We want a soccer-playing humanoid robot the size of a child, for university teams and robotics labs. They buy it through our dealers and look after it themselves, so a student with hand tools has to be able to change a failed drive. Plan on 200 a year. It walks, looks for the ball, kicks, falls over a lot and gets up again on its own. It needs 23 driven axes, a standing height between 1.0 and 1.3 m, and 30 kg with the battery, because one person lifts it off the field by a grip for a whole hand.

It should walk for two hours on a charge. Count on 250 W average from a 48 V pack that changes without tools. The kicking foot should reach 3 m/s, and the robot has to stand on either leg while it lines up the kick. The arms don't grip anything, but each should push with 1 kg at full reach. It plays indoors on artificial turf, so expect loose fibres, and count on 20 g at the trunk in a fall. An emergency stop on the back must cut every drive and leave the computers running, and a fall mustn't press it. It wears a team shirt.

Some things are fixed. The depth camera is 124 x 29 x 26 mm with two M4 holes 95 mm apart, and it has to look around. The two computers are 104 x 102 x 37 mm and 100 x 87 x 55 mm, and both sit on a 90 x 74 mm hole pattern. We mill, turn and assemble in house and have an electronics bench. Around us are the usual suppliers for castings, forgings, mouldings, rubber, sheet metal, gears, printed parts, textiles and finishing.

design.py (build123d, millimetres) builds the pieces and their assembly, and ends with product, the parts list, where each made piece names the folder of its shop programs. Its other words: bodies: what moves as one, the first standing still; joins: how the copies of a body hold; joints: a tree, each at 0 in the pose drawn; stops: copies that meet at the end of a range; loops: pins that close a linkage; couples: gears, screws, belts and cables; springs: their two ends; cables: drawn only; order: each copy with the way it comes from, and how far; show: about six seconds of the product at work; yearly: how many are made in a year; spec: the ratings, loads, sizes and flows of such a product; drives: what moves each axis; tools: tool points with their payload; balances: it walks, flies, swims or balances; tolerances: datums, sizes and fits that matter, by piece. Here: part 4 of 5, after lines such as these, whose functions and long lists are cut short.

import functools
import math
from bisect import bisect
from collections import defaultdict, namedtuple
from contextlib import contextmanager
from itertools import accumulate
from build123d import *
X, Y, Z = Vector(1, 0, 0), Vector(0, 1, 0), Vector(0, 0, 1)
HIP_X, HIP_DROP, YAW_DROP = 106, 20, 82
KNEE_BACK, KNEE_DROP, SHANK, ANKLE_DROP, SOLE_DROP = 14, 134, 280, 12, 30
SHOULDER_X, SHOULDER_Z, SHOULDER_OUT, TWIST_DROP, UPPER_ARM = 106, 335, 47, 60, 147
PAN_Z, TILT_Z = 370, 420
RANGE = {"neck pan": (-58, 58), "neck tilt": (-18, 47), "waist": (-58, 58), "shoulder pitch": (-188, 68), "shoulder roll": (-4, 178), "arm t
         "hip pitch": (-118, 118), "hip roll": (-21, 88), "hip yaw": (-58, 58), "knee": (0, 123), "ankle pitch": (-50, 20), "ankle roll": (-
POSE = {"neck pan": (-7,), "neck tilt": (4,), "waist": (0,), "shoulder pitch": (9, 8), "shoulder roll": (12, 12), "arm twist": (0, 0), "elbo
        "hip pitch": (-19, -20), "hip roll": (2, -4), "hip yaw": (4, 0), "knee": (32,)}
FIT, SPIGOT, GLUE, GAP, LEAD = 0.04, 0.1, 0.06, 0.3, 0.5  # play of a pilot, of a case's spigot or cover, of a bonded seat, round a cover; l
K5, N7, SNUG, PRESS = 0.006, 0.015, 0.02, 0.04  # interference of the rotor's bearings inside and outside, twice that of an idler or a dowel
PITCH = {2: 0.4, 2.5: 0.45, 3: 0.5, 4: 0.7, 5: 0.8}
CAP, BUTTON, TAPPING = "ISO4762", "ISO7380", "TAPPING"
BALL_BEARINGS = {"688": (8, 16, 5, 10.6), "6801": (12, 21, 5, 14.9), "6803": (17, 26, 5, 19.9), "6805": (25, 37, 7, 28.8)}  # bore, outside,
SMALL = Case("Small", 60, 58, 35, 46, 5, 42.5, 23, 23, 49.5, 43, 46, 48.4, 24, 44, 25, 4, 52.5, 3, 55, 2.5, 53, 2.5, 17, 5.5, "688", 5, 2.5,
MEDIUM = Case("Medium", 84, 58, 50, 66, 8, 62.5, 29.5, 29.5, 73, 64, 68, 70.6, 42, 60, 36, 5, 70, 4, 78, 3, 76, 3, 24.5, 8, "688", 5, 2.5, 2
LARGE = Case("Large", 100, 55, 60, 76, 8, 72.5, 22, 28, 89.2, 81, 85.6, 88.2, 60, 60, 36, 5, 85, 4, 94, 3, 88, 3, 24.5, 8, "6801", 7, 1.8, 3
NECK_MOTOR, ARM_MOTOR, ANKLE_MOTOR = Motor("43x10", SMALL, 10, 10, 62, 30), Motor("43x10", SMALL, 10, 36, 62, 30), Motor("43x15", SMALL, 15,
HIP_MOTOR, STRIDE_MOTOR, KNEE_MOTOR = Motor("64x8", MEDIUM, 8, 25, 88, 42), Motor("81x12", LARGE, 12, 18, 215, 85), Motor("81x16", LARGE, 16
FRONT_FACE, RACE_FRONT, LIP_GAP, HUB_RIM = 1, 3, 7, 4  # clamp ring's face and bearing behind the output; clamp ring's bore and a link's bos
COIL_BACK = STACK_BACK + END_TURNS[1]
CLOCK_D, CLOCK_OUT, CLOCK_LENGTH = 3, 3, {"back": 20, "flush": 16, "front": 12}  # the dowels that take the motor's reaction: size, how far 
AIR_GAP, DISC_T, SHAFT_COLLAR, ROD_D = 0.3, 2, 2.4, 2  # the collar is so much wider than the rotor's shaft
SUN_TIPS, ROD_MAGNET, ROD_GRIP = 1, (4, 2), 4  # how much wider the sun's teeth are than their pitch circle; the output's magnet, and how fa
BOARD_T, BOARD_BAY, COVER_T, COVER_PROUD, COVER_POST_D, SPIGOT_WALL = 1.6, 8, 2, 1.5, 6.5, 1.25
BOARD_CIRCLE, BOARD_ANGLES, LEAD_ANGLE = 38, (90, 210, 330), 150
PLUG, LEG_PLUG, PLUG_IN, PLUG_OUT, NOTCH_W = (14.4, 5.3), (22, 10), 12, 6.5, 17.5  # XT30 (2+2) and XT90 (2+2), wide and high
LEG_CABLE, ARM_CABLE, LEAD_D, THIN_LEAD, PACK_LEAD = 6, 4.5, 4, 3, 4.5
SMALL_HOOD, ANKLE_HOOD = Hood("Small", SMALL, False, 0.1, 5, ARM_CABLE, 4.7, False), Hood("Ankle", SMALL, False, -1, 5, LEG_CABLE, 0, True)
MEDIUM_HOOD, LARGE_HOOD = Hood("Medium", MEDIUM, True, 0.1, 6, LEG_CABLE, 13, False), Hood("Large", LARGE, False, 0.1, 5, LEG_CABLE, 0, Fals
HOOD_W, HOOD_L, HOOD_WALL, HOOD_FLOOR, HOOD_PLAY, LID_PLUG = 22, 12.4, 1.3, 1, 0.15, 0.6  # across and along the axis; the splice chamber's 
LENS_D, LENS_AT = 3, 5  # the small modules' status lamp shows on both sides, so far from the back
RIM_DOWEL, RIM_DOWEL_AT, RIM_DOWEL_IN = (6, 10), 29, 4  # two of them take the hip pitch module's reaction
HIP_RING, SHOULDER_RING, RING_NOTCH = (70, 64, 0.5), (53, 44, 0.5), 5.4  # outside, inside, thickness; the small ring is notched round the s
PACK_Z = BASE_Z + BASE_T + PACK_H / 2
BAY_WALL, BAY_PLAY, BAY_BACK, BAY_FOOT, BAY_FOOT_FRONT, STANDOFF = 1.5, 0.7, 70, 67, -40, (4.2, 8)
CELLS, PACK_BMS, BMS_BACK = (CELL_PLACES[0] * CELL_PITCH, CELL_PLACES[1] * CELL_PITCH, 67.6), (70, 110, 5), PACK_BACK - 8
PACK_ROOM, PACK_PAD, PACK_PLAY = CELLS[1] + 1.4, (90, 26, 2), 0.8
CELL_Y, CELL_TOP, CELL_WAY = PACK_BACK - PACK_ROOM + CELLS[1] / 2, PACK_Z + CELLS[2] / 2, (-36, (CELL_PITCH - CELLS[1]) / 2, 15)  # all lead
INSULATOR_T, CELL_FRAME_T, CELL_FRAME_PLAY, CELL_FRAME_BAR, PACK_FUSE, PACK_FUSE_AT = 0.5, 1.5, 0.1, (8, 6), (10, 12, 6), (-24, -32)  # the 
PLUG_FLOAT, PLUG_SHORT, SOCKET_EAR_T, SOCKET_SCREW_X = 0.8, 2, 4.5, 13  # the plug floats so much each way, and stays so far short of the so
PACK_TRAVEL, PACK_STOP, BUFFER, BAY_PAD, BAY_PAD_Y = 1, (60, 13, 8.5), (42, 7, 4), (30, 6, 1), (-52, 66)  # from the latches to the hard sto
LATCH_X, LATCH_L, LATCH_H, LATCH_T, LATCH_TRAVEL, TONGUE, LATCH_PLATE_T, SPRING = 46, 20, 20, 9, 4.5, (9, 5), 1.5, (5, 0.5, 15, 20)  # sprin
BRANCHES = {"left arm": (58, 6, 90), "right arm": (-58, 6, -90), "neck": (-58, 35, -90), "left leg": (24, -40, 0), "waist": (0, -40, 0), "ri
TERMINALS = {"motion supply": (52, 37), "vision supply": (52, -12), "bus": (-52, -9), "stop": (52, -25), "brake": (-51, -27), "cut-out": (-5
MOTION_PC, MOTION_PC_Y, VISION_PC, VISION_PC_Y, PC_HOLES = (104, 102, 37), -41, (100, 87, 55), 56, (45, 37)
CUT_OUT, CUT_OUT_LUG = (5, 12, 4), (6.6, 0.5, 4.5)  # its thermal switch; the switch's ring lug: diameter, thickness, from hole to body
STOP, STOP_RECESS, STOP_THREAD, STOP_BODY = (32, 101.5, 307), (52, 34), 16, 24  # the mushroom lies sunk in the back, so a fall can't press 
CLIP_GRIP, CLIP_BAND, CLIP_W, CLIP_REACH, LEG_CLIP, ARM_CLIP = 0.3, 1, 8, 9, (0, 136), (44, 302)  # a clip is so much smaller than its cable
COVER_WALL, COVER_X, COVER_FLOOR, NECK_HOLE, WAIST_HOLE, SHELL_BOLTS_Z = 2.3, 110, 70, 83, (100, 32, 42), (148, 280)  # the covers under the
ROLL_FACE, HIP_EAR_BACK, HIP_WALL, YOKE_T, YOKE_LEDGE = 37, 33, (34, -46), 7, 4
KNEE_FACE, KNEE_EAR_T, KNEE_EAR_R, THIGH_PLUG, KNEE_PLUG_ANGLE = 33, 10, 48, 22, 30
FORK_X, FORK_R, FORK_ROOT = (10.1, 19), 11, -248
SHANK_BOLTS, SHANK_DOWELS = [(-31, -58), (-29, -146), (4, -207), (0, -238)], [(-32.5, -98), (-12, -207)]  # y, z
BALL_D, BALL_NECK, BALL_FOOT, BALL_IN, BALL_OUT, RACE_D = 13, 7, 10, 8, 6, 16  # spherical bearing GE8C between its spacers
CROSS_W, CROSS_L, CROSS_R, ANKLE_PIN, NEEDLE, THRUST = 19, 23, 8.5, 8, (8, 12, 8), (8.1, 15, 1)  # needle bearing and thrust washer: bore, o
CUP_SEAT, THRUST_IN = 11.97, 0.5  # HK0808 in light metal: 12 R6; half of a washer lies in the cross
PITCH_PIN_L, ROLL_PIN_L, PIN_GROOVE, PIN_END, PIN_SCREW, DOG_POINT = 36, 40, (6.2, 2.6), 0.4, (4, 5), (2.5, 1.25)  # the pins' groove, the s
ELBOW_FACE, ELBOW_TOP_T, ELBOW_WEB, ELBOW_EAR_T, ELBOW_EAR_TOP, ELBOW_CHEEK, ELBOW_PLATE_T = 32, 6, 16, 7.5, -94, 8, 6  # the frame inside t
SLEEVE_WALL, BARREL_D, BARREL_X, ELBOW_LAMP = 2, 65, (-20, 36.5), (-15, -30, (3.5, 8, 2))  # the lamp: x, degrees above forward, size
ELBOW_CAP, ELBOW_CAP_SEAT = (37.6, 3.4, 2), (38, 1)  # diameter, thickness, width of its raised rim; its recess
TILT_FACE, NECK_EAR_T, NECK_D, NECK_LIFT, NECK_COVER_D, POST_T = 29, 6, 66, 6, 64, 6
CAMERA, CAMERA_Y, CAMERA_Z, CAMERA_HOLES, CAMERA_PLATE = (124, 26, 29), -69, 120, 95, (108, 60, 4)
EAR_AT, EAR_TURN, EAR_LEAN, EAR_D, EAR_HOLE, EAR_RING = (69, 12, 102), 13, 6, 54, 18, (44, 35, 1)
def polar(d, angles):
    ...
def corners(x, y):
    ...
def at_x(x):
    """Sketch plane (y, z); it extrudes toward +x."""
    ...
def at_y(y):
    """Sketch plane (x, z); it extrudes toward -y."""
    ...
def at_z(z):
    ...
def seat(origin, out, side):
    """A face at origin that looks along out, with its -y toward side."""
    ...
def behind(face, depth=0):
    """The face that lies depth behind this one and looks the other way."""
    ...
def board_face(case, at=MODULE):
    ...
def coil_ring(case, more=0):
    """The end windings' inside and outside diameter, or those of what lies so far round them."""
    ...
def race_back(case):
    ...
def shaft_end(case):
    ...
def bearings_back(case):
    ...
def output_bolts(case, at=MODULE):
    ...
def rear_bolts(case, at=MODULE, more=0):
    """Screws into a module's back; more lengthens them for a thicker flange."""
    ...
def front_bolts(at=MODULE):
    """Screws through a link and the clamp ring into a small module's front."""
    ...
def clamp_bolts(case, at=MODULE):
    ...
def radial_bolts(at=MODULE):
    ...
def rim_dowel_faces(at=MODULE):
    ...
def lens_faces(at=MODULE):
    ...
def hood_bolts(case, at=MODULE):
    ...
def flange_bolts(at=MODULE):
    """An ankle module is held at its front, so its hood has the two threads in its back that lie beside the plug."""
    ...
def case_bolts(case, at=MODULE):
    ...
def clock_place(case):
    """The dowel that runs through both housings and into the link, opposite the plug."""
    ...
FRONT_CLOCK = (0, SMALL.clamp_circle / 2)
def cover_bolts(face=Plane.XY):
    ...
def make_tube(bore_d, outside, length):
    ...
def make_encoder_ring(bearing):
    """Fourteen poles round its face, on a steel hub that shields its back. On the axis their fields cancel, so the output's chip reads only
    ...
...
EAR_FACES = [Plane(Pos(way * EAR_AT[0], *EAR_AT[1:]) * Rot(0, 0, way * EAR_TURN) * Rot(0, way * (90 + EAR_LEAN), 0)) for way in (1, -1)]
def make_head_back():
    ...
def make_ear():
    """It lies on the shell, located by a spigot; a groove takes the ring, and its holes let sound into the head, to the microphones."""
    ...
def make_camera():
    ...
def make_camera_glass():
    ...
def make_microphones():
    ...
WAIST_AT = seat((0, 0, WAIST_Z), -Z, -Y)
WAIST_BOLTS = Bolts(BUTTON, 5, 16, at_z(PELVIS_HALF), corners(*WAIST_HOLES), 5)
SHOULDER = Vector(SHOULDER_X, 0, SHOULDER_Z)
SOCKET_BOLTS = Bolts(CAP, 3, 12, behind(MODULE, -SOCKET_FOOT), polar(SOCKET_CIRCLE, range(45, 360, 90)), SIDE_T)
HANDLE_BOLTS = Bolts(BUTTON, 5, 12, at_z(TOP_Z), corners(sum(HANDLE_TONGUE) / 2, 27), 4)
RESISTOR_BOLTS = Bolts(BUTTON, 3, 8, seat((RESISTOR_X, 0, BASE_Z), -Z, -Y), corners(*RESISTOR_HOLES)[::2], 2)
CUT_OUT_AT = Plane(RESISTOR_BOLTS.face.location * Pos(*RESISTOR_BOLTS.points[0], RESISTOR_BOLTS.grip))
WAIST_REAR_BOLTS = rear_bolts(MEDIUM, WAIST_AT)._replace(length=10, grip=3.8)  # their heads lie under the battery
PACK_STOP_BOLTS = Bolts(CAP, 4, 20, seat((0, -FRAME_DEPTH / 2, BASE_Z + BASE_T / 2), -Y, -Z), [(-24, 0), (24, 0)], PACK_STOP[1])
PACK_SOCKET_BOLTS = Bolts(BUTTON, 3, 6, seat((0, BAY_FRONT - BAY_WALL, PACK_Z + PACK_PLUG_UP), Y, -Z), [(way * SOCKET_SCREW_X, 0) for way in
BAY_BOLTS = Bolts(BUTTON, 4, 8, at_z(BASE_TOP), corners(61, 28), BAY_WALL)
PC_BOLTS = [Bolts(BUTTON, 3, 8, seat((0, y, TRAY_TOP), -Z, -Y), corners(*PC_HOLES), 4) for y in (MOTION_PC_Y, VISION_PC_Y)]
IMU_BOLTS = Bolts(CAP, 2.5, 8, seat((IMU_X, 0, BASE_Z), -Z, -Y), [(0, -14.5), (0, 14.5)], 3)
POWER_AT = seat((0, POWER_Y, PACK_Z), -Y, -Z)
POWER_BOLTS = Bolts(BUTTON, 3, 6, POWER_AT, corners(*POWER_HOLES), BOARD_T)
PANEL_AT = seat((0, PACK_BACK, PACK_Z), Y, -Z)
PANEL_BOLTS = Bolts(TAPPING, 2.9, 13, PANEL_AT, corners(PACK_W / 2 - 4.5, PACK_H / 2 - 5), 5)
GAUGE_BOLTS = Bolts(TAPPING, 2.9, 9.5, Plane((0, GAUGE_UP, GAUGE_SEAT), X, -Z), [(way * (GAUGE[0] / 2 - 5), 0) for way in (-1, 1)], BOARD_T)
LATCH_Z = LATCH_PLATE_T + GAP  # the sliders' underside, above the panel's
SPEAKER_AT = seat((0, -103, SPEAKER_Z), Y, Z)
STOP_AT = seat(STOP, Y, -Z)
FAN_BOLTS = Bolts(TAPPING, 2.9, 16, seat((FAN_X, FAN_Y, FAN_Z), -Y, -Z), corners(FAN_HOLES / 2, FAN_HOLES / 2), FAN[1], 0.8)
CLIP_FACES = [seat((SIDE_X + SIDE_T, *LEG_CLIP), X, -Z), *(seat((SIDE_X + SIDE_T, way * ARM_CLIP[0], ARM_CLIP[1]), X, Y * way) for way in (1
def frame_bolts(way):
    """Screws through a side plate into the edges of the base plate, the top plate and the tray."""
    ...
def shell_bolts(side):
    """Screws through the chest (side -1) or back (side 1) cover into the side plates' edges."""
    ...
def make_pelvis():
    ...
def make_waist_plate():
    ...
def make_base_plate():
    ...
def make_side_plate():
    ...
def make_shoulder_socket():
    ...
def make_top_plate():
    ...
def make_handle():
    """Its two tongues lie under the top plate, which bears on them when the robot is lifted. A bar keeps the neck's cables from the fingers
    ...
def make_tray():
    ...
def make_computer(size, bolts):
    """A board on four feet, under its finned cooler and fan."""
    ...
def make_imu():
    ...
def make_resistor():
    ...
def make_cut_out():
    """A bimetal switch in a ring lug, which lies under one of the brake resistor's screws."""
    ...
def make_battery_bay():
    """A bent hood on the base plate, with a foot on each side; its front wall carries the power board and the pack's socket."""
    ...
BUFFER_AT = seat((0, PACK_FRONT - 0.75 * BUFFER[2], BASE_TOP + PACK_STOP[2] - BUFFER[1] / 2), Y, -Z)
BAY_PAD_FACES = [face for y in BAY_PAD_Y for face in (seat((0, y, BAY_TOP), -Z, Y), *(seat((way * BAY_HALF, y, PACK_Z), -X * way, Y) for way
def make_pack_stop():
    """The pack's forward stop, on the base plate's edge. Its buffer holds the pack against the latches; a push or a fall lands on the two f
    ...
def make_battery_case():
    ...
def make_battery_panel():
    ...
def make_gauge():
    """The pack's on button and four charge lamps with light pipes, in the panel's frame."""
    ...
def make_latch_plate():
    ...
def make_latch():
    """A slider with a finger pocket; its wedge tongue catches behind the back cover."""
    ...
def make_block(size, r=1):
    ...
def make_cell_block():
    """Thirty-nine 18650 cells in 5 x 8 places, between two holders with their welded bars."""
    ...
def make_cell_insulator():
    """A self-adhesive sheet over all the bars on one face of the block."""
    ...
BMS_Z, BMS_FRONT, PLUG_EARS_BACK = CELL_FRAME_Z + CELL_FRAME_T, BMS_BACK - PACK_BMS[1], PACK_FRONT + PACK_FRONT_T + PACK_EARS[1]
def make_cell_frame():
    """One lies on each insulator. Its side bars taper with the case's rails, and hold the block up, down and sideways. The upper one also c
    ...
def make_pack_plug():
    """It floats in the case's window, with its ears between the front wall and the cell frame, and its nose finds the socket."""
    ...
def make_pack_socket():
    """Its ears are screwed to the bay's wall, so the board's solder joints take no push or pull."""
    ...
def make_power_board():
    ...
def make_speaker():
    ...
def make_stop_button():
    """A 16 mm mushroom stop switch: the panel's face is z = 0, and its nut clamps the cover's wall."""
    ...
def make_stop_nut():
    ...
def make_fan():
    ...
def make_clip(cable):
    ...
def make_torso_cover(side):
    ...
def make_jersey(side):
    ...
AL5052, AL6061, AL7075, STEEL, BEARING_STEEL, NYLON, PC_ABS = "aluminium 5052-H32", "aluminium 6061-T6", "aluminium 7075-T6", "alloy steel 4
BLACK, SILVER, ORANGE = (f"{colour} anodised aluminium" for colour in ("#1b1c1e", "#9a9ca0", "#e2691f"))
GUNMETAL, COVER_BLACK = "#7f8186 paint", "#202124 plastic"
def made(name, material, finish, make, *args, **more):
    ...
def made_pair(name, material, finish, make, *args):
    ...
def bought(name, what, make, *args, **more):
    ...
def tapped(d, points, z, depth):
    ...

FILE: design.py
for name, case in (("Rotor encoder magnet", SMALL), ("Large rotor encoder magnet", LARGE)):
    bought(name, f"encoder ring magnet 20 x 14, 14 poles on its face, on a steel hub with bore {BALL_BEARINGS[case.bearing][0]}", make_encoder_ring, case.bearing, material="steel", finish="nickel", grams=4)
bought("Output encoder magnet", f"encoder magnet {ROD_MAGNET[0]} x {ROD_MAGNET[1]}, magnetised across its diameter, on a brass hub with bore {ROD_D}", make_output_magnet, material="brass C360", finish="nickel", grams=0.5)
bought("Bus plug", "XT30 (2+2) through-hole board socket with keyed plug, 60 V 15 A, 30 A peak", make_bus_plug, PLUG, material="PA6", finish="black plastic", grams=3)
bought("Leg plug", "XT90 (2+2) through-hole board socket with keyed plug, 60 V 30 A, 90 A peak", make_bus_plug, LEG_PLUG, material="PA6", finish="black plastic", grams=12)
bought("Lamp lens", "light pipe 3 x 7.5", make_tube, 0, LENS_D, (SMALL.d - SMALL.board_d - 1) / 2, material="acrylic", finish="#7fe0a8 plastic")

made("Pelvis", AL6061, SILVER, make_pelvis)
made("Waist plate", AL6061, BLACK, make_waist_plate)
made("Base plate", AL6061, BLACK, make_base_plate)
made("Side plate", AL6061, BLACK, make_side_plate)
made("Top plate", AL6061, BLACK, make_top_plate)
made("Computer tray", AL6061, BLACK, make_tray)
made("Handle", AL6061, BLACK, make_handle)
made("Shoulder socket", AL6061, BLACK, make_shoulder_socket)
made("Battery bay", AL5052, "aluminium", make_battery_bay)
made("Battery case", PC_ABS + " V0", COVER_BLACK, make_battery_case)
made("Battery panel", NYLON, COVER_BLACK, make_battery_panel)
made("Battery latch", NYLON, COVER_BLACK, make_latch)
made("Latch plate", AL5052, "aluminium", make_latch_plate)
made("Cell pad", "foam", "black rubber", make_block, PACK_PAD)
made("Cell insulator", "PC V0", COVER_BLACK, make_cell_insulator)
made("Cell frame", NYLON, COVER_BLACK, make_cell_frame)
made("Battery stop", AL6061, BLACK, make_pack_stop)
made("Battery buffer", "foam", "black rubber", make_block, BUFFER)
made("Bay pad", "foam", "black rubber", make_block, BAY_PAD)
made("Latch spring", "stainless steel 304", "steel", make_tube, SPRING[0] - 2 * SPRING[1], SPRING[0], SPRING[2])
made("Power board", "FR4", "green", make_power_board)
made("Chest cover", PC_ABS, "#5c5e63 plastic", make_torso_cover, -1)
made("Back cover", PC_ABS, "#5c5e63 plastic", make_torso_cover, 1)
made("Jersey front", "fabric", "#ff9312 fabric", make_jersey, -1)
made("Jersey back", "fabric", "#ff9312 fabric", make_jersey, 1)
bought("Standoff", "STANDOFF M3x8", make_tube, POWER_BOLTS.size, *STANDOFF)
bought("Cell block", "lithium-ion cell block 13S3P 18650 in holders of 19 pitch, 48 V 10.5 Ah, with a fused tap on each bar", make_cell_block, material="steel", finish="#2f6fb3 plastic", grams=2050)
bought("Battery management board", "battery protection board (BMS) 13S 30 A, 45 A peak, with balancer, 14-way sense harness and thermistor", make_block, PACK_BMS, material="FR4", finish="green", grams=90)
bought("Charge gauge", "battery gauge board with push button and four lamps", make_gauge, material="FR4", finish="green", grams=6)
bought("Pack fuse", "fuse link 40 A 58 V DC with solder tabs", make_block, PACK_FUSE, material="PA6", finish="white plastic", grams=3)
bought("Battery plug", "XT60 blind-mate floating plug 60 A, with ears", make_pack_plug, material="PA6", finish="yellow plastic", grams=8)
bought("Battery socket", "XT60 blind-mate board socket 60 A, with M3 inserts in its ears", make_pack_socket, material="PA6", finish="yellow plastic", grams=8,
       threads=[{"male": False, "d": 3, "pitch": PITCH[3], "from": [*PACK_SOCKET_BOLTS.face.from_local_coords(at)], "to": [*PACK_SOCKET_BOLTS.face.from_local_coords((*at, -SOCKET_EAR_T))]} for at in PACK_SOCKET_BOLTS.points])
bought("Motion computer", "14-core x86 computer board 19 V 45 W with cooler, fan and four CAN ports", make_computer, MOTION_PC, PC_BOLTS[0], material="aluminium", finish="#30343a paint", grams=480, threads=tapped(3, corners(*PC_HOLES), 0, 6))
bought("Vision computer", "GPU module 200 TOPS 19 V 40 W on its carrier, with cooler, fan and Wi-Fi 6", make_computer, VISION_PC, PC_BOLTS[1], material="aluminium", finish="#30343a paint", grams=690, threads=tapped(3, corners(*PC_HOLES), 0, 6))
bought("Inertial unit", "nine-axis inertial unit 5 V", make_imu, material="aluminium", finish="#a02020 paint", grams=14)
bought("Fan", "axial fan 60 x 60 x 10, 12 V 2 W", make_fan, material="PA6", finish="black plastic", grams=25)
CLIPS = {LEG_CABLE: "Cable clip", ARM_CABLE: "Small cable clip"}
for d, name in CLIPS.items():
    bought(name, f"nylon P-clip for a cable of {d}", make_clip, d, material="PA6", finish="black plastic")
bought("Brake resistor", "wirewound resistor 3.3 ohm 50 W in an aluminium case", make_resistor, material="aluminium", finish="#c8a94a anodised aluminium", grams=32)
bought("Thermal cut-out", "bimetal thermal switch 80 C, normally closed, 48 V 1 A, in an M3 ring lug", make_cut_out, material="brass C260", finish="nickel", grams=2)
bought("Speaker", "speaker 40 mm 4 ohm 3 W", make_speaker, material="steel", finish="black plastic", grams=28)
bought("Stop button", "emergency stop switch 16 mm, latching, normally closed", make_stop_button, material="PA6", finish="red plastic", grams=22,
       threads=[{"male": True, "d": STOP_THREAD, "pitch": 1, "from": [0, 0, 0], "to": [0, 0, -12]}])
bought("Stop button nut", "ISO4035 M16x1", make_stop_nut)

made_pair("hip bracket", AL7075, BLACK, make_hip_bracket)
made("Hip ring", AL5052, ORANGE, make_tube, HIP_RING[1], HIP_RING[0], HIP_RING[2])
for joint_name, yoke in (("Hip", HIP_YOKE), ("Shoulder", ARM_YOKE)):
    made(f"{joint_name} yoke base", AL7075, BLACK, make_yoke_base, yoke)
    made(f"{joint_name} yoke front plate", AL7075, BLACK, make_yoke_plate, yoke, -1)
    made(f"{joint_name} yoke rear plate", AL7075, BLACK, make_yoke_plate, yoke, 1)
made_pair("thigh frame", AL7075, BLACK, make_thigh_frame)
made("Thigh front cover", NYLON, COVER_BLACK, make_thigh_cover, -1)
made("Thigh rear cover", NYLON, COVER_BLACK, make_thigh_cover, 1)
made_pair("outer shank", AL7075, BLACK, make_shank_half, 1)
made_pair("inner shank", AL7075, BLACK, make_shank_half, -1)
made("Shin cover", NYLON, COVER_BLACK, make_shin_cover)
made("Ankle crank", AL7075, BLACK, make_crank)
made("Long ankle link", AL7075, ORANGE, make_ankle_link, 0)
made("Short ankle link", AL7075, ORANGE, make_ankle_link, 1)
made("Ankle cross", STEEL, "blackened steel", make_ankle_cross)
made("Ankle clevis", AL7075, BLACK, make_ankle_clevis)
made("Foot plate", AL6061, BLACK, make_foot_plate)
made("Foot cover", PC_ABS, COVER_BLACK, make_foot_cover)
made("Sole", "rubber", "black rubber", make_sole)
for name, make in (("Link ball", make_ball), ("Link ball race", make_ball_race)):
    bought(name, "spherical plain bearing GE8C 8 x 16, lined, with misalignment spacers for M5", make, material="steel", finish="steel")
bought("Needle bearing", "drawn cup needle bearing HK0808", make_tube, NEEDLE[0] + FIT, *NEEDLE[1:], material="steel", finish="steel", grams=3)
bought("Thrust washer", "polymer thrust washer 8 x 15 x 1", make_tube, *THRUST, material="acetal (POM)", finish="black plastic")
made("Ankle pitch pin", BEARING_STEEL, "steel", make_ankle_pin, PITCH_PIN_L)
made("Ankle roll pin", BEARING_STEEL, "steel", make_ankle_pin, ROLL_PIN_L)
bought("Set screw M4x5", "dog-point set screw ISO 4028 M4 x 5, 45H", make_set_screw, *PIN_SCREW, material="steel", finish="blackened steel",
       threads=[{"male": True, "d": PIN_SCREW[0], "pitch": PITCH[PIN_SCREW[0]], "from": [0, 0, 0], "to": [0, 0, DOG_POINT[1] - PIN_SCREW[1]]}])
bought("Shank dowel", "ISO2338 4x12", make_dowel, *DOWEL)

made("Shoulder bracket", AL7075, BLACK, make_shoulder_bracket)
made("Shoulder ring", AL5052, ORANGE, make_shoulder_ring)

made("Elbow frame", AL7075, BLACK, make_elbow_frame)
made_pair("arm front cover", NYLON, COVER_BLACK, make_arm_cover, -1)
made_pair("arm rear cover", NYLON, COVER_BLACK, make_arm_cover, 1)
made_pair("forearm bracket", AL7075, BLACK, make_forearm_bracket)
made("Elbow cap", NYLON, COVER_BLACK, make_elbow_cap)
made("Forearm", NYLON, COVER_BLACK, make_forearm)
bought("Elbow lamp", "green indicator lamp 3.5 x 8 with lead and series resistor, 48 V", make_block, ELBOW_LAMP[2], material="acrylic", finish="#35f08a plastic")
made("Wrist core", AL6061, "aluminium", make_wrist_core)
made("Ball end", "rubber NR", "black rubber", make_ball_end)
bought("Wrist insert", "INSERT M5x9", make_insert)

made("Neck bracket", AL6061, BLACK, make_neck_bracket)
made("Neck cover", NYLON, COVER_BLACK, make_neck_cover)
made("Neck cap", NYLON, COVER_BLACK, make_neck_cap)
made("Head post", AL6061, BLACK, make_head_post)
made("Camera plate", AL6061, BLACK, make_camera_plate)
made("Head front shell", PC_ABS, GUNMETAL, make_head_front)
made("Head rear shell", PC_ABS, GUNMETAL, make_head_back)
made_pair("ear", NYLON, GUNMETAL, make_ear)
made("Visor", "resin", "#08090b plastic", make_visor)
made("Ear ring", AL5052, ORANGE, make_tube, EAR_RING[1], EAR_RING[0], EAR_RING[2])
CAMERA_NAME = "stereo depth camera D455, USB 3, 5 V"
bought("Depth camera", CAMERA_NAME, make_camera, material="aluminium", finish="aluminium", grams=104,
       threads=[{"male": False, "d": 4, "pitch": 0.7, "from": [x, CAMERA_Y, CAMERA_Z], "to": [x, CAMERA_Y - 6, CAMERA_Z]} for x, _ in CAMERA_BOLTS.points])
bought("Camera glass", CAMERA_NAME, make_camera_glass, material="glass", finish="#101216 plastic", grams=8)
bought("Microphone array", "microphone array board, USB, 5 V", make_microphones, material="FR4", finish="green", grams=6)

# ================================================================ Links, joints and the order of assembly
PLACES, BODIES, JOINS, JOINTS, LOOPS, COUPLES, DRIVES, PLUGS, HOODS, STEPS = defaultdict(list), {}, [], [], [], [], [], {}, {}, [[]]
# N m rated, peak; degrees a second. The ankle's figures hold about the standing pose; fully bent, its links give peaks of 28 and 16.
# Rated is what a closed, fanless case holds for good: 13 to 17 kPa in the air gap, and a copper loss of 13 to 28 W (arm), 24 to 50 W (hip) or 34 to 81 W (hip pitch, knee), which warms the hip by 35 to 72 K.
# Walking asks about 18 of the hip roll, as a root mean square. Standing still on one leg asks 28; the driver allows that until the winding's thermistor reads 110 C
RATING = {"neck": (3, 7, 720), "arm": (12, 36, 1080), "hip": (20, 65, 625), "stride": (30, 90, 715), "knee": (40, 130, 670), "ankle pitch": (24, 42, 1080), "ankle roll": (15, 24, 710)}


class Link:
    """A body and its frame. A right link is worked out as a left one and then mirrored."""

    def __init__(self, name, frame, side=1):
        self.name, self.frame, self.side = name, frame, side
        BODIES[name] = []

    def point(self, p):
        x, y, z = (self.frame * Pos(Vector(p))).position
        return [round(v, 4) for v in (self.side * x, y, z)]

    def way(self, v):
        x, y, z = (self.frame * Pos(Vector(v))).position - self.frame.position
        return [round(c, 6) for c in (self.side * x, y, z)]

    def axis(self, v):
        return [self.side * c for c in self.way(v)]

    def place(self, at, twin="x"):
        """Where a piece lies; on the right it is turned over about its own plane of symmetry, twin."""
        face = at if isinstance(at, Plane) else Plane(at)
        x, z = (Vector(self.way(v)) * (self.side if twin == name else 1) for v, name in ((face.x_dir, "x"), (face.z_dir, "z")))
        return Plane(self.point(face.origin), x_dir=x, z_dir=z).location

    def own(self, piece):
        return f"{'Left' if self.side > 0 else 'Right'} {piece}"


def copy(piece, link, at=Plane.XY, twin="x"):
    PLACES[piece].append(link.place(at, twin))
    BODIES[link.name].append(name := f"{piece}-{len(PLACES[piece])}")
    return name


def step(names, link=None, way=None, travel=0):
    STEPS[-1].append({"put": names, **({"from": link.way(way), "travel": travel} if way else {})})
    return names


def put(piece, link, way=None, travel=0, at=Plane.XY, twin="x"):
    return step([copy(piece, link, at, twin)], link, way, travel)[0]


@contextmanager
def group(name, link=None, way=None, travel=0):
    STEPS.append([])
    yield
    steps = STEPS.pop()
    STEPS[-1].append({"group": name, "steps": steps})
    step([f"@{name}"], link, way, travel)


def join(how, a, b):
    JOINS.append([a, b, how])


def screw(link, bolts, sunk=6, within=Pos()):
    """Screws that go into metal get thread locker."""
    size = f"{bolts.size}x{bolts.length}" if bolts.kind == TAPPING else f"M{bolts.size}x{bolts.length}"
    piece = {CAP: "Cap screw", BUTTON: "Button screw", TAPPING: "Tapping screw"}[bolts.kind] + " " + size
    bought(piece, f"{bolts.kind} {size}", make_screw, bolts.kind, bolts.size, bolts.length, finish="blackened steel")
    face = Plane(within * bolts.face.location)
    step([copy(piece, link, face.location * Pos(*p, bolts.grip)) for p in bolts.points], link, face.z_dir, bolts.length + sunk)


def pin(link, size, face, points, host):
    """Dowels, pressed into their host until their ends lie in the face. The thick ones have a thread to draw them by."""
    d, length = size
    bought(piece := f"Dowel {d}x{length}", f"hardened dowel pin DIN {7979 if d > 5 else 6325} {d} x {length}", make_dowel, d + SNUG / 2, length, material="steel", finish="steel")
    for name in step([copy(piece, link, face.location * Pos(*p, -length)) for p in points], link, face.z_dir, length + 2):
        join("press", name, host)


def clip(link, face, cable, bolts=None):
    put(CLIPS[cable], link, face.z_dir, 6, face)
    screw(link, bolts or clip_bolts(face))


def plug_in(joint, hood):
    link, at, case, plug = PLUGS[joint]
    HOODS[joint] = hood
    with group(f"{joint} hood", link, -at.y_dir, case.d / 2 - case.board_d / 2 + 4):
        shell = put(f"{hood.name} plug hood", link, at=at)
        join("glue", put("Hood lid", link, -at.y_dir, 4, lid_face(hood, at)), shell)
    join("glue", shell, plug)
    screw(link, flange_bolts(at) if hood.flanged else hood_bolts(case, at), 10)


def hinge(name, parent, child, offset, axis, angle, limits=None):
    link = Link(child, parent.frame * Pos(Vector(offset)) * Location((0, 0, 0), tuple(axis), angle), parent.side)
    JOINTS.append({"name": name, "type": "hinge", "on": parent.name, "moves": child, "at": link.point((0, 0, 0)), "axis": link.axis(axis)})
    if limits:
        JOINTS[-1]["range"] = [round(v - angle, 1) for v in limits]
    link.joint, link.turns = name, axis
    return link


def axis_of(kind, parent, child, offset, axis, angle=None):
    """One of the 23 axes, on the left or the right."""
    hand = "" if len(POSE.get(kind, "lr")) == 1 and kind != "knee" else "left " if parent.side > 0 else "right "
    return hinge(hand + kind, parent, hand + child, offset, axis, POSE[kind][parent.side < 0] if angle is None else angle, RANGE[kind])


def ball_bearing(size, shaft, housing, shaft_at, housing_at, way, travel):
    return step([copy(f"Bearing {size} inner", shaft, shaft_at), copy(f"Bearing {size} outer", housing, housing_at)], housing, way, travel)


def module(motor, moving, case_link, at, out_link, out_at, way=None, travel=0, rating=None, held="back"):
    """Builds a joint module aside and puts it in: its case, held at its back, front or rim, on one link, its output on the other. moving is the link that its joint moves."""
    c, name, back = motor.case, moving.joint, -at.z_dir
    size = "Small" if c is SMALL else "Large"
    rotor = hinge(f"{name} rotor", case_link, f"{name} rotor", at.origin, moving.turns, 0)
    rotor_at, board_at = Plane((0, 0, 0), at.x_dir, at.z_dir), board_face(c, at)
    with group(f"{name} module", case_link, way, travel):
        front = put(f"{c.name} front housing", case_link, at=at)
        ring, carrier = step([copy(f"Ring gear {motor.ratio} to 1", case_link, at), copy(f"Planet carrier {motor.ratio} to 1", out_link, out_at)], case_link, -back, 55)
        step([copy(f"{c.name} output bearing inner", out_link, out_at.offset(-race_back(c))), copy(f"{c.name} output bearing outer", case_link, at.offset(-race_back(c)))], case_link, -back, 18)
        clamp_ring = put(f"{c.name} clamp ring", case_link, -back, 10, at)
        screw(case_link, clamp_bolts(c, at))
        # The motor is pressed together with its hub on the anvil: first the sun, then the stator set, by a sleeve on the bearings' inner rings. It slides into the reducer as its rotor is turned into mesh
        with group(f"{name} motor set", case_link, back, 32):
            rotor_hub = put(f"{c.name} rotor hub", rotor, at=rotor_at)
            sun = put(f"Sun {motor.ratio} to 1", rotor, -back, 18, rotor_at)
            magnets = put(f"Rotor ring {motor.name}", rotor, back, 28, rotor_at)
            with group(f"{name} stator set", case_link, back, 30):
                housing = put(f"{c.name} back housing", case_link, at=at)
                stator = put(f"Stator {motor.name}", case_link, -back, 22, at)
                rings = [ball_bearing(c.bearing, rotor, case_link, rotor_at.offset(z), at.offset(z), -back, 24) for z in (-bearings_back(c), BALL_BEARINGS[c.bearing][2] - bearings_back(c))]
        length, out = (CLOCK_LENGTH["back"], CLOCK_OUT) if held == "back" else (CLOCK_LENGTH["flush"], 0)
        pin(case_link, (CLOCK_D, length), behind(at, c.length + out), [clock_place(c)], housing)
        screw(case_link, case_bolts(c, at), 10)
        if held == "front":
            pin(case_link, (CLOCK_D, CLOCK_LENGTH["front"]), at.offset(CLOCK_OUT - FRONT_FACE), [FRONT_CLOCK], front)
        for face in lens_faces(at) * (c is SMALL):
            join("glue", put("Lamp lens", case_link, face.z_dir, 10, behind(face)), housing)
        encoder = put("Large rotor encoder magnet" if c is LARGE else "Rotor encoder magnet", rotor, back, 18, rotor_at.offset(-shaft_end(c)))
        magnet = put("Output encoder magnet", out_link, back, 16, out_at.offset(-shaft_end(c)))
        join("glue", put(f"{size} thermal pad", case_link, back, 14, board_at), housing)
        with group(f"{name} driver", case_link, back, 12):
            board = put(f"{size} driver board", case_link, at=board_at)
            plug = put("Bus plug", case_link, back, 6, board_at.location * Pos(0, -c.board_d / 2, BOARD_T))
        put(f"{size} board cover", case_link, back, 10, board_at)
        screw(case_link, cover_bolts(board_at))
    for a, b in ((ring, front), (sun, rotor_hub), *((i, rotor_hub) for i, _ in rings), *((o, housing) for _, o in rings)):
        join("press", a, b)
    for a, b in ((magnets, rotor_hub), (stator, housing), (encoder, rotor_hub), (magnet, carrier)):
        join("glue", a, b)
    join("solder", plug, board)
    COUPLES.append({"follows": rotor.joint, "drive": name, "ratio": motor.ratio if moving is out_link else -motor.ratio, "between": [sun, carrier], "unit": True})
    if rating:
        drive(name, [stator, magnets], rating)
    PLUGS[name] = (case_link, at, c, plug)
    return clamp_ring, [stator, magnets]


def drive(joint, motor, rating, **more):
    DRIVES.append({"joint": joint, "by": motor, **dict(zip(("rated", "peak", "speed"), RATING[rating])), "brake": False, **more})


def solve(off, low, high):
    """The value between low and high at which off is zero."""
    for _ in range(40):
        middle = (low + high) / 2
        low, high = (middle, high) if off(middle) * off(low) > 0 else (low, middle)
    return low


def stance(k, knee):
    """Ankle pitch and roll that lay the left (0) or right (1) sole flat, and the trunk's height above it."""
    shank = Rot(POSE["hip pitch"][k], 0, 0) * Pos(0, 0, -HIP_DROP) * Rot(0, -POSE["hip roll"][k], 0) * Pos(0, 0, -YAW_DROP) * Rot(0, 0, POSE["hip yaw"][k]) * Pos(KNEE) * Rot(knee, 0, 0)
    up = (shank.inverse() * Pos(shank.position + Z)).position
    pitch, roll = math.degrees(math.atan2(-up.Y, up.Z)), -math.degrees(math.asin(up.X))
    return pitch, roll, -(shank * Pos(0, 0, -SHANK) * Rot(pitch, 0, 0) * Pos(0, 0, -ANKLE_DROP) * Rot(0, -roll, 0) * Pos(0, 0, -SOLE_DROP)).position.Z


HEIGHT = stance(0, POSE["knee"][0])[2]
KNEES = (POSE["knee"][0], solve(lambda knee: stance(1, knee)[2] - HEIGHT, 20, 60))
trunk = Link("trunk", Pos(0, 0, HEIGHT))
pelvis = axis_of("waist", trunk, "pelvis", (0, 0, 0), Z)
neck = axis_of("neck pan", trunk, "neck", Z * PAN_Z, Z)
head = axis_of("neck tilt", neck, "head", Z * (TILT_Z - PAN_Z), X)


def other_side(link):
    """The same body, seen in the mirror: for placing the right limbs' pieces on it."""
    twin = object.__new__(Link)
    twin.name, twin.frame, twin.side = link.name, link.frame, -1
    return twin


def roll_bracket(piece, yoke, link, yoke_link, offset, twin="x"):
    """The idler bearing is pressed on its stub while the bare bracket lies on the anvil. Gives the bearing's outer ring."""
    face = seat((0, yoke.half, 0), Y, Z)
    with group(f"{link.name} bracket set", link, X, 12):
        bracket = put(piece, link, twin=twin)
        inner, outer = ball_bearing(yoke.bearing, link, yoke_link, moved(face, offset), face, Y, 10)
    join("press", inner, bracket)
    return outer


def yoke_plates(name, yoke, outer, link, roll_at):
    join("glue", outer, put(f"{name} yoke rear plate", link, Y, 12))
    put(f"{name} yoke front plate", link, -Y, 10)
    screw(link, output_bolts(yoke.case, roll_at))


def close_yoke(yoke, link, base, cable):
    for way in (-1, 1):
        bolts = yoke_bolts(yoke, way)
        pin(link, (yoke.dowel, YOKE_DOWEL_LENGTH), bolts.face.offset(YOKE_T), yoke_dowels(yoke), base)
        screw(link, bolts)
    clip(link, yoke_clip(yoke), cable)


def leg_links(root):
    k = root.side < 0
    pitch, roll, _ = stance(k, KNEES[k])
    hip = axis_of("hip pitch", root, "hip", X * HIP_X, X)
    yoke = axis_of("hip roll", hip, "hip yoke", -Z * HIP_DROP, -Y)
    thigh = axis_of("hip yaw", yoke, "thigh", -Z * YAW_DROP, Z)
    shank = axis_of("knee", thigh, "shank", KNEE, X, KNEES[k])
    cross = axis_of("ankle pitch", shank, "ankle cross", -Z * SHANK, X, pitch)
    return hip, yoke, thigh, shank, cross, axis_of("ankle roll", cross, "foot", -Z * ANKLE_DROP, -Y, roll)


def build_leg(hip, yoke, thigh, shank, cross, foot):
    hand = hip.name.split()[0]
    roll_idler = roll_bracket(hip.own("hip bracket"), HIP_YOKE, hip, yoke, -Z * HIP_DROP)
    screw(hip, output_bolts(LARGE, HIP_PITCH_AT), 16)
    roll_at = moved(HIP_ROLL_AT, -Z * HIP_DROP)
    clamp_ring, _ = module(HIP_MOTOR, yoke, hip, roll_at, yoke, HIP_ROLL_AT, -Y, 62, "hip")
    screw(hip, rear_bolts(MEDIUM, roll_at), 10)
    join("glue", put("Hip ring", hip, -Y, 10, roll_at.offset(-FRONT_FACE)), clamp_ring)
    yoke_plates("Hip", HIP_YOKE, roll_idler, yoke, HIP_ROLL_AT)
    with group(f"{hand} thigh set", yoke, -Z, 20):
        yaw_out, knee_at = moved(HIP_YAW_AT, -Z * YAW_DROP), moved(KNEE_AT, KNEE)
        module(HIP_MOTOR, thigh, thigh, HIP_YAW_AT, yoke, yaw_out, rating="hip")
        base = put("Hip yoke base", yoke, Z, 10)
        screw(yoke, output_bolts(MEDIUM, yaw_out), 14)
        with group(f"{hand} thigh frame set", thigh, -Z, 10):
            frame, idler = put(thigh.own("thigh frame"), thigh), seat((-KNEE_FACE, 0, 0), -X, Z)
            inner, outer = ball_bearing("6805", thigh, shank, moved(idler, KNEE), idler, -X, 12)
            join("press", inner, frame)
        screw(thigh, rear_bolts(MEDIUM, HIP_YAW_AT, THIGH_PLUG - 4))
        module(KNEE_MOTOR, shank, thigh, knee_at, shank, KNEE_AT, X, 70, "knee")
        screw(thigh, rear_bolts(LARGE, knee_at))
        for way, piece in ((-1, "Thigh front cover"), (1, "Thigh rear cover")):
            put(piece, thigh, Y * way, 65)
            screw(thigh, thigh_cover_bolts(way))
        *plain, clipped = thigh_side_bolts(-1) + thigh_side_bolts(1)
        for bolts in (*plain, LUG_BOLTS):
            screw(thigh, bolts)
        clip(thigh, THIGH_CLIP, LEG_CABLE, clipped._replace(grip=clipped.grip + 2 * CLIP_BAND))
    close_yoke(HIP_YOKE, yoke, base, LEG_CABLE)
    heel = [(shank.frame.inverse() * foot.frame * Pos(p)).position for p in HEEL_BALLS]
    angles = [solve(lambda a: (crank_ball(k, a) - heel[k]).length - LINK_LENGTH[k], -40, 70) for k in (0, 1)]
    cranks = [hinge(f"{hand} {name} crank", shank, f"{hand} {name} crank", CALF_AT[k].origin, X, angles[k]) for k, name in enumerate(("upper", "lower"))]
    crank_at, motors = [seat((0, 0, 0), at.z_dir, -Y) for at in CALF_AT], {}
    for k, way, name in ((1, -1, "inner"), (0, 1, "outer")):
        with group(f"{hand} {name} shank set", shank, X * way, 85):
            half = put(shank.own(f"{name} shank"), shank)
            _, motors[k] = module(ANKLE_MOTOR, cranks[k], shank, CALF_AT[k], cranks[k], crank_at[k], -X * way, 30, held="front")
            screw(shank, front_bolts(CALF_AT[k]))
            put("Ankle crank", cranks[k], X * way, 16, crank_at[k])
            screw(cranks[k], output_bolts(SMALL, crank_at[k]), 10)
            join("press", put("Needle bearing", shank, -X * way, 12, seat((way * FORK_X[0], 0, -SHANK), X * way, Z)), half)
            if way < 0:
                join("glue", outer, half)
                for dowel in step([copy("Shank dowel", shank, at_x(-DOWEL[1] / 2).location * Pos(*p)) for p in SHANK_DOWELS], shank, X, 10):
                    join("press", dowel, half)
    screw(shank, output_bolts(LARGE, KNEE_AT))
    screw(shank, SHANK_JOINT, 36)
    clip(shank, SHANK_CLIP, LEG_CABLE)
    put("Shin cover", shank, -Y, 15)
    screw(shank, shin_bolts(-1, 1), 10)
    with group(f"{hand} foot set", shank, -Z, 40):
        clevis = put("Ankle clevis", foot)
        for y in (-LUG_IN, LUG_IN + NEEDLE[2]):
            join("press", put("Needle bearing", foot, -Y if y < 0 else Y, 10, at_y(y)), clevis)
        with group(f"{hand} cross set", foot, Z, 24):
            spider = put("Ankle cross", cross)
            for face in CROSS_FACES:
                join("press", put("Thrust washer", cross, face.z_dir, 4, face.offset(-THRUST_IN)), spider)
        put("Ankle roll pin", cross, -Y, 45, moved(at_y(0), -Z * ANKLE_DROP))
        put("Set screw M4x5", cross, X * cross.side, 10, pin_screw_faces(cross.side)[1].offset(PIN_SCREW[1]))
    put("Ankle pitch pin", cross, X, 42, at_x(0))
    put("Set screw M4x5", cross, -Y, 10, pin_screw_faces()[0].offset(PIN_SCREW[1]))
    with group(f"{hand} shoe", foot, -Z, 40):
        plate = put("Foot plate", foot)
        put("Foot cover", foot, Z, 12)
        screw(foot, FOOT_COVER_BOLTS)
    screw(foot, CLEVIS_BOLTS)
    join("glue", put("Sole", foot, -Z, 10, at_z(-SOLE_DROP)), plate)
    for k, name in enumerate(("Long", "Short")):
        top, stud = crank_ball(k, angles[k]), Plane(crank_at[k].location * CRANK_PIN.location)
        along = (heel[k] - top).normalized()
        rod = Link(f"{hand} {name.lower()} link", shank.frame * Plane(top, x_dir=along, z_dir=along * along.X - X).location, shank.side)
        JOINTS.append({"name": rod.name, "type": "ball", "on": cranks[k].name, "moves": rod.name, "at": shank.point(top), "axis": shank.axis(X)})
        LOOPS.append({"type": "ball", "between": [rod.name, foot.name], "at": shank.point(heel[k]), "axis": foot.axis(X)})
        with group(f"{rod.name} set", shank, CALF_AT[k].z_dir, 8):
            bar = put(f"{name} ankle link", rod, twin="z")
            for x, link, face in ((0, cranks[k], stud), (LINK_LENGTH[k], foot, HEEL_PINS[k])):
                race, _ = step([copy("Link ball race", rod, Pos(x, 0, 0)), copy("Link ball", link, face.offset(BALL_IN))], rod, Z, 16)
                join("press", race, bar)
        screw(cranks[k], ball_bolts(stud))
        screw(foot, ball_bolts(HEEL_PINS[k]))
    for joint, hood in (("hip roll", MEDIUM_HOOD), ("hip yaw", MEDIUM_HOOD), ("knee", LARGE_HOOD), ("upper crank", ANKLE_HOOD), ("lower crank", ANKLE_HOOD)):
        plug_in(f"{hand} {joint}", hood)
    clip(shank, JUMPER_CLIP, LEG_CABLE)
    drive(cross.joint, motors[0], "ankle pitch", **{"with": foot.joint})
    drive(foot.joint, motors[1], "ankle roll", **{"with": cross.joint})


def arm_links(root):
    shoulder = axis_of("shoulder pitch", root, "shoulder", SHOULDER, X)
    yoke = axis_of("shoulder roll", shoulder, "shoulder yoke", X * SHOULDER_OUT, -Y)
    upper = axis_of("arm twist", yoke, "upper arm", -Z * TWIST_DROP, Z)
    return shoulder, yoke, upper, axis_of("elbow", upper, "forearm", -Z * UPPER_ARM, X)


def build_arm(shoulder, yoke, upper, fore):
    hand = shoulder.name.split()[0]
    roll_idler = roll_bracket("Shoulder bracket", ARM_YOKE, shoulder, yoke, X * SHOULDER_OUT, twin="z")
    screw(shoulder, output_bolts(SMALL, SHOULDER_AT), 16)
    roll_at = moved(ARM_ROLL_AT, X * SHOULDER_OUT)
    clamp_ring, _ = module(ARM_MOTOR, yoke, shoulder, roll_at, yoke, ARM_ROLL_AT, -Y, 52, "arm")
    screw(shoulder, rear_bolts(SMALL, roll_at))
    join("glue", put("Shoulder ring", shoulder, -Y, 10, roll_at.offset(-FRONT_FACE)), clamp_ring)
    yoke_plates("Shoulder", ARM_YOKE, roll_idler, yoke, ARM_ROLL_AT)
    with group(f"{hand} arm set", yoke, -Z, 16):
        twist_out, elbow_at = moved(TWIST_AT, -Z * TWIST_DROP), moved(ELBOW_AT, -Z * UPPER_ARM)
        module(ARM_MOTOR, upper, upper, TWIST_AT, yoke, twist_out, rating="arm")
        base = put("Shoulder yoke base", yoke, Z, 10)
        screw(yoke, output_bolts(SMALL, twist_out), 12)
        put("Elbow frame", upper, -Z, 10, twin="y")
        screw(upper, rear_bolts(SMALL, TWIST_AT, ELBOW_TOP_T - 4))
        module(ARM_MOTOR, fore, upper, elbow_at, fore, ELBOW_AT, -X, 56, "arm")
        screw(upper, rear_bolts(SMALL, elbow_at))
        with group(f"{hand} sleeve set", upper, -Y, 40):
            cover = put(upper.own("arm front cover"), upper)
            join("glue", put("Elbow lamp", upper, LAMP_AT.z_dir, 6, LAMP_AT.offset(0.8 - ELBOW_LAMP[2][2])), cover)
        put(upper.own("arm rear cover"), upper, Y, 40)
        screw(upper, SLEEVE_BOLTS, 22)
        plate = put(fore.own("forearm bracket"), fore, -X, 50)
        screw(fore, output_bolts(SMALL, ELBOW_AT))
        join("glue", put("Elbow cap", fore, -X, 6, ELBOW_AT.offset(ELBOW_PLATE_T - ELBOW_CAP_SEAT[1])), plate)
        with group(f"{hand} forearm set", fore, -Z, 55):
            shell = put("Forearm", fore)
            join("press", put("Wrist insert", fore, -Z, 16, WRIST_BOLT.face), shell)  # it is melted in
            core = put("Wrist core", fore, -Z, 10)
            screw(fore, WRIST_BOLT, 50)
            join("glue", put("Ball end", fore, -Z, 55), core)
        screw(fore, TONGUE_BOLTS, 8)
        for bolts in TONGUE_SIDE_BOLTS:
            screw(fore, bolts, 14)
    close_yoke(ARM_YOKE, yoke, base, ARM_CABLE)
    for joint in ("shoulder roll", "arm twist", "elbow"):
        plug_in(f"{hand} {joint}", SMALL_HOOD)


def build_neck():
    tilt_at = moved(TILT_AT, Z * (TILT_Z - PAN_Z))
    put("Neck bracket", neck, Z, 14)
    screw(neck, output_bolts(SMALL, PAN_AT), 18)
    module(NECK_MOTOR, head, neck, tilt_at, head, TILT_AT, -X, 66, "neck")
    screw(neck, rear_bolts(SMALL, tilt_at))
    put("Neck cover", neck, -X, 70, Pos(Z * (TILT_Z - PAN_Z)))
    plug_in("neck tilt", SMALL_HOOD)


def build_head():
    with group("post set", head, -X, 10):
        post = put("Head post", head)
        pin(head, POST_DOWEL, POST_BOLTS.face.offset(CAMERA_PLATE[2]), POST_DOWELS, post)
        clip(head, POST_CLIP, ARM_CABLE)
    screw(head, output_bolts(SMALL, TILT_AT))
    join("glue", put("Neck cap", head, -X, 6, TILT_AT.offset(POST_T)), post)
    with group("camera set", head, -Y, 10):
        put("Camera plate", head)
        step([copy("Depth camera", head), copy("Camera glass", head)], head, -Y, 10)
        screw(head, CAMERA_BOLTS)
        put("Microphone array", head, Y, 8)
        screw(head, MIC_BOLTS)
    screw(head, POST_BOLTS)
    with group("face", head, -Y, 80):
        shell = put("Head front shell", head)
        join("glue", put("Visor", head, -Y, 60), shell)
    screw(head, FACE_BOLTS)
    with group("skull", head, Y, 75):
        shell = put("Head rear shell", head)
        for hand, way, face in zip(("Left", "Right"), (X, -X), EAR_FACES):
            ear = put(f"{hand} ear", head, way, 16)
            join("glue", ear, shell)
            join("glue", put("Ear ring", head, face.z_dir, 6, face.offset(-EAR_RING[2])), ear)
    screw(head, SKULL_BOLTS, 60)


STOPS, SPRINGS = [], []

def build_battery():
    low = CELL_TOP - CELLS[2]
    with group("battery", trunk, Y, 175):
        put("Battery case", trunk)
        put("Battery plug", trunk, Y, 170)
        with group("cell pack", trunk, Y, 160):
            cells = put("Cell block", trunk, at=Pos(0, CELL_Y, low))
            for way, z, turned in ((-Z, low - INSULATOR_T, Pos(0, 0, 2 * PACK_Z) * Rot(0, 180, 0)), (Z, CELL_TOP, Pos())):
                sheet = put("Cell insulator", trunk, way, 4, Pos(0, CELL_Y, z))
                frame = put("Cell frame", trunk, way, 4, turned)
                join("glue", sheet, cells)
                join("glue", frame, sheet)
            join("glue", put("Battery management board", trunk, Z, 8, Pos(0, BMS_BACK - PACK_BMS[1] / 2, BMS_Z)), frame)
            join("glue", put("Pack fuse", trunk, Z, 8, Pos(*PACK_FUSE_AT, BMS_Z)), frame)
        with group("battery lid", trunk, Y, 10):
            panel = put("Battery panel", trunk, at=PANEL_AT)
            for name, turned in (("first latch", 0), ("second latch", 180)):
                face = PANEL_AT.location * Rot(0, 0, turned) * Pos(LATCH_X, 0, LATCH_Z)
                latch, out = Link(name, trunk.frame * face), Plane(face).x_dir
                JOINTS.append({"name": name, "type": "slide", "on": trunk.name, "moves": name, "at": latch.point((0, 0, 0)), "axis": latch.way(-X), "range": [0, LATCH_TRAVEL]})
                foot = Vector(5 - LATCH_L, 0, LATCH_T / 2)
                with group(f"{name} set", trunk, -Y, 14):
                    slider = put("Battery latch", latch)
                    spring = put("Latch spring", trunk, -out, 8, face * seat(foot, -X, Z).location)
                STOPS.extend({"joint": name, "at": at, "between": [slider, panel]} for at in (0, LATCH_TRAVEL))
                SPRINGS.append({"copy": spring, "from": [trunk.name, latch.point(foot - X * SPRING[2])], "to": [name, latch.point(foot)]})
            plate = put("Latch plate", trunk, -Y, 6, PANEL_AT)
            join("glue", plate, panel)
            join("glue", put("Cell pad", trunk, -Y, 6, behind(PANEL_AT)), plate)
            put("Charge gauge", trunk, -Y, 20, PANEL_AT)
            screw(trunk, GAUGE_BOLTS, within=PANEL_AT.location)
        screw(trunk, PANEL_BOLTS, 12)


SIDES = ((trunk, pelvis), (other_side(trunk), other_side(pelvis)))
LEGS = [leg_links(root) for _, root in SIDES]
ARMS = [arm_links(root) for root, _ in SIDES]
for joint in JOINTS:
    if joint["name"].endswith("hip roll"):  # the hanging arm is lifted before the leg swings out
        joint["after"] = {joint["name"].replace("hip", "shoulder"): 100}
POWER_PLUGS = {name: POWER_AT.location * Pos(x, y, BOARD_T) * Rot(0, 0, angle) for name, (x, y, angle) in BRANCHES.items()}

module(HIP_MOTOR, pelvis, trunk, WAIST_AT, pelvis, WAIST_AT, rating="hip")
put("Waist plate", pelvis, -Z, 10)
screw(pelvis, output_bolts(MEDIUM, WAIST_AT))
with group("pelvis set", pelvis, -Z, 10):
    bowl = put("Pelvis", pelvis)
    for (_, root), (hip, *_) in zip(SIDES, LEGS):
        hip_at = moved(HIP_PITCH_AT, X * HIP_X)
        module(STRIDE_MOTOR, hip, root, hip_at, hip, HIP_PITCH_AT, X, 50, "stride", "rim")
        for face in rim_dowel_faces(hip_at):
            pin(root, RIM_DOWEL, face.offset(RIM_DOWEL[1] - RIM_DOWEL_IN), [(0, 0)], bowl)
        for bolts in radial_bolts(hip_at):
            screw(root, bolts)
        plug_in(hip.joint, LARGE_HOOD)
screw(pelvis, WAIST_BOLTS)
with group("base set", trunk, Z, 10):
    put("Base plate", trunk)
    put("Inertial unit", trunk, -Z, 8)
    screw(trunk, IMU_BOLTS)
    put("Brake resistor", trunk, -Z, 8)
    put("Thermal cut-out", trunk, -Z, 8, CUT_OUT_AT)
    for at, more in zip(RESISTOR_BOLTS.points, (CUT_OUT_LUG[1], 0)):
        screw(trunk, RESISTOR_BOLTS._replace(points=[at], grip=RESISTOR_BOLTS.grip + more))
    pack_stop = put("Battery stop", trunk, -Y, 8)
    screw(trunk, PACK_STOP_BOLTS)
    join("glue", put("Battery buffer", trunk, Y, 6, BUFFER_AT), pack_stop)
screw(trunk, WAIST_REAR_BOLTS)
plug_in("waist", MEDIUM_HOOD)
with group("bay set", trunk, Z, 10):
    bay = put("Battery bay", trunk)
    for post in step([copy("Standoff", trunk, POWER_AT.location * Pos(*p, -STANDOFF[1])) for p in POWER_BOLTS.points], trunk, Y, 12):
        join("press", post, bay)
    with group("power set", trunk, -Y, 14):
        power_board = put("Power board", trunk, at=POWER_AT)
        join("solder", put("Battery socket", trunk, Y, 8), power_board)
        for plug in step([copy("Leg plug" if "leg" in name else "Bus plug", trunk, at) for name, at in POWER_PLUGS.items()], trunk, -Y, 8):
            join("solder", plug, power_board)
    screw(trunk, POWER_BOLTS)
    screw(trunk, PACK_SOCKET_BOLTS)
    for face in BAY_PAD_FACES:  # they take up the pack's play at its sides and top
        join("glue", put("Bay pad", trunk, face.z_dir, 4, face), bay)
screw(trunk, BAY_BOLTS)
for (root, _), (shoulder, *_) in zip(SIDES, ARMS):
    shoulder_at = moved(SHOULDER_AT, SHOULDER)
    with group(f"{shoulder.name} side", root, X, 40):
        with group(f"{shoulder.name} drive"):
            module(ARM_MOTOR, shoulder, root, shoulder_at, shoulder, SHOULDER_AT, rating="arm", held="front")
            put("Shoulder socket", root, X, 30, shoulder_at)
            screw(root, front_bolts(shoulder_at))
        put("Side plate", root, -X, 42, twin="y")
        screw(root, SOCKET_BOLTS, 26, shoulder_at.location)
        plug_in(shoulder.joint, SMALL_HOOD)
    screw(root, frame_bolts(1)[0])
    for face, d in zip(CLIP_FACES, (LEG_CABLE, ARM_CABLE)):
        clip(root, face, d)
    if root.side > 0:
        with group("computers", trunk, -X, 10):
            put("Computer tray", trunk)
            for piece, bolts in zip(("Motion computer", "Vision computer"), PC_BOLTS):
                put(piece, trunk, Z, 10, behind(bolts.face))
                screw(trunk, bolts)
        with group("top set", trunk, -X, 10):
            put("Top plate", trunk)
            pan_at = moved(PAN_AT, Z * PAN_Z)
            module(NECK_MOTOR, neck, trunk, pan_at, neck, PAN_AT, -Z, 12, "neck", "front")
            screw(trunk, front_bolts(pan_at))
            plug_in("neck pan", SMALL_HOOD)
            put("Handle", trunk, -Z, 70)
            screw(trunk, HANDLE_BOLTS)
    for bolts in frame_bolts(1)[1:]:
        screw(root, bolts)
for leg in LEGS:
    build_leg(*leg)
build_neck()
build_battery()
with group("chest set", trunk, -Y, 115):
    chest = put("Chest cover", trunk)
    join("glue", put("Speaker", trunk, Y, 14, SPEAKER_AT), chest)
with group("back set", trunk, Y, 125):
    back_cover = put("Back cover", trunk)
    put("Stop button", trunk, Y, 50, STOP_AT)
    put("Stop button nut", trunk, -Y, STOP_BODY, behind(STOP_AT, COVER_WALL))
    put("Fan", trunk, -Y, 10, FAN_BOLTS.face)
    screw(trunk, FAN_BOLTS)
for side in (-1, 1):
    screw(trunk, shell_bolts(side), 70)
# The jersey is sewn first and pulled on over the head; it gives way to the thighs, and is lifted for battery and handle
jersey = [put("Jersey front", trunk, -Y, 120), put("Jersey back", trunk, Y, 135)]
join("sew", *jersey)
join("rests", jersey[0], chest)
join("rests", jersey[1], back_cover)
for arm in ARMS:
    build_arm(*arm)
build_head()


# ================================================================ Cables: only the loops at shoulder, arm and thigh are seen
# Rails   battery   48 V (13S, 39 to 54.6 V), 10.5 Ah, 30 A, 45 A peak: cell block > 40 A pack fuse > protection board, woken by the pack's button > XT60 plug > 30 A fuse on the power board, all in 4 mm2;
#                   a 14-way sense harness, fused at each tap, joins every bar of the block to the protection board, which watches and balances each group
#         motor bus 48 V, 30 A, 45 A peak, behind a MOSFET switch with soft start; the stop button's closed contact holds that switch on, so pressing it cuts all 23 drives;
#                   above 56.5 V a chopper, fed by the bus itself, puts braking energy into the 3.3 ohm resistor (17 A, 970 W for 30 ms of a landing); the motion computer keeps the drives' sum under 45 A;
#                   the resistor has its own 5 A slow fuse, which opens within a second or two if the chopper sticks, and an 80 C cut-out on its case, in series with the stop button
#         19 V 5 A  two converters on the power board, behind a 5 A fuse and ahead of the bus switch: one for each computer;  12 V from the vision computer: the back cover's fan
#         5 V       from the computers' USB ports: depth camera, microphones, inertial unit;  3.3 V on each driver board: controller, both encoders, CAN
# Motors  each has its own driver board in its module, reached by three phase leads and the winding thermistor's pair through the back housing; rotor and output encoder are chips under that board;
#         there are no brakes. Phase current at peak torque: arm and ankle 18 A (20 A board, 1 mm2 leads); knee 41 A, hip pitch 30 A, hip roll, yaw and waist 19 A (45 A board, 2.5 mm2 leads).
#         A driver draws from the bus only the power that it gives, 30 A at most, which its XT30 bears; the branch passes by in the plug's hood, not through the plug
#         leg branch (2 x 2.5 mm2 + CAN, XT90, 20 A slow fuse, 45 A for a kick): power board > hip pitch > hip roll > hip yaw > upper ankle module > lower ankle module, with a spur from hip yaw to knee
#         arm branch (2 x 1 mm2 + CAN, 10 A slow fuse, 22 A for a push): power board > shoulder pitch > shoulder roll > arm twist > elbow > elbow lamp
#         waist branch (10 A slow fuse): power board > waist;  neck branch (5 A slow fuse): power board > neck pan > neck tilt
#         each of the four CAN buses has two 120 ohm terminators: one in the last hood of each branch, and one on the power board where a bus has only one branch
# Others  CAN lead: motion computer > power board;  Ethernet: motion > vision computer;  USB: camera and microphones > vision computer, inertial unit > motion computer
#         speaker: motion computer's audio output;  stop button, brake resistor and its cut-out: power board;  charge gauge: protection board
# Every loop that crosses a joint runs between two fixed points, a screwed hood or a clip.
CABLES = []


def cable(d, *stretches, finish="black rubber"):
    """A cable that rounds off the corners of a polygon; each stretch is a link and its corners."""
    spots = [(link.name, Vector(link.point(p))) for link, *points in stretches for p in points]
    runs = [(name, a, b, [round(v, 4) for v in (b - a).normalized()]) for (_, a), (name, b) in zip(spots, spots[1:])]
    through = [(spots[0][0], spots[0][1], runs[0][3]), *((name, (a + b) / 2, way) for name, a, b, way in runs[1:-1]), (spots[-1][0], spots[-1][1], runs[-1][3])]
    CABLES.append({"d": d, "finish": finish, "through": [[name, [round(v, 2) for v in p], way] for name, p, way in through]})


def leaves(branch, straight):
    """The mouth of a plug on the power board, and a corner straight in front of it."""
    high = (LEG_PLUG if "leg" in branch else PLUG)[1]
    return [(POWER_PLUGS[branch] * Pos(0, -PLUG_OUT - out, high / 2)).position for out in (0, straight)]


def out_of(joint, side, straight, lane=0):
    """A hood's mouth on one side, and a corner straight in front of it."""
    (link, at, case, _), hood = PLUGS[joint], HOODS[joint]
    middle, aside, half = Vector(0, -case.d / 2 - hood.lift, hood_middle(hood)), lane * hood.apart / 2, (HOOD_L if hood.along else HOOD_W) / 2
    way, across = (Z, X) if hood.along else (X, Z)
    return link, *(at.from_local_coords(middle + across * aside + way * side * (half + out)) for out in (0, straight))


def into(joint, side, straight, lane=0):
    link, mouth, corner = out_of(joint, side, straight, lane)
    return link, corner, mouth


def through_clip(face, d, half):
    """Two corners, so far before and after a clip; a negative distance runs through it the other way."""
    return [face.from_local_coords((x, 0, CLIP_BAND + (d - CLIP_GRIP) / 2)) for x in (-half, half)]


def terminal(name):
    return (POWER_AT.location * Pos(*TERMINALS[name], BOARD_T + 4)).position


for link, at, case, _ in PLUGS.values():  # phase leads; in the large modules they lie side by side
    way = ((coil_ring(case)[0] / 2, -THIN_LEAD / 2), (case.lead_r, -THIN_LEAD / 2)) if case is LARGE else ((case.lead_r, COIL_BACK + BOARD_BAY - case.length), (case.lead_r, 0))
    ends = [(*polar(2 * r, [LEAD_ANGLE])[0], z) for r, z in way]
    cable(THIN_LEAD if case is LARGE else case.lead_d - 1, (link, *(board_face(case, at).from_local_coords((link.side * x, y, z)) for x, y, z in ends)), finish="red rubber")
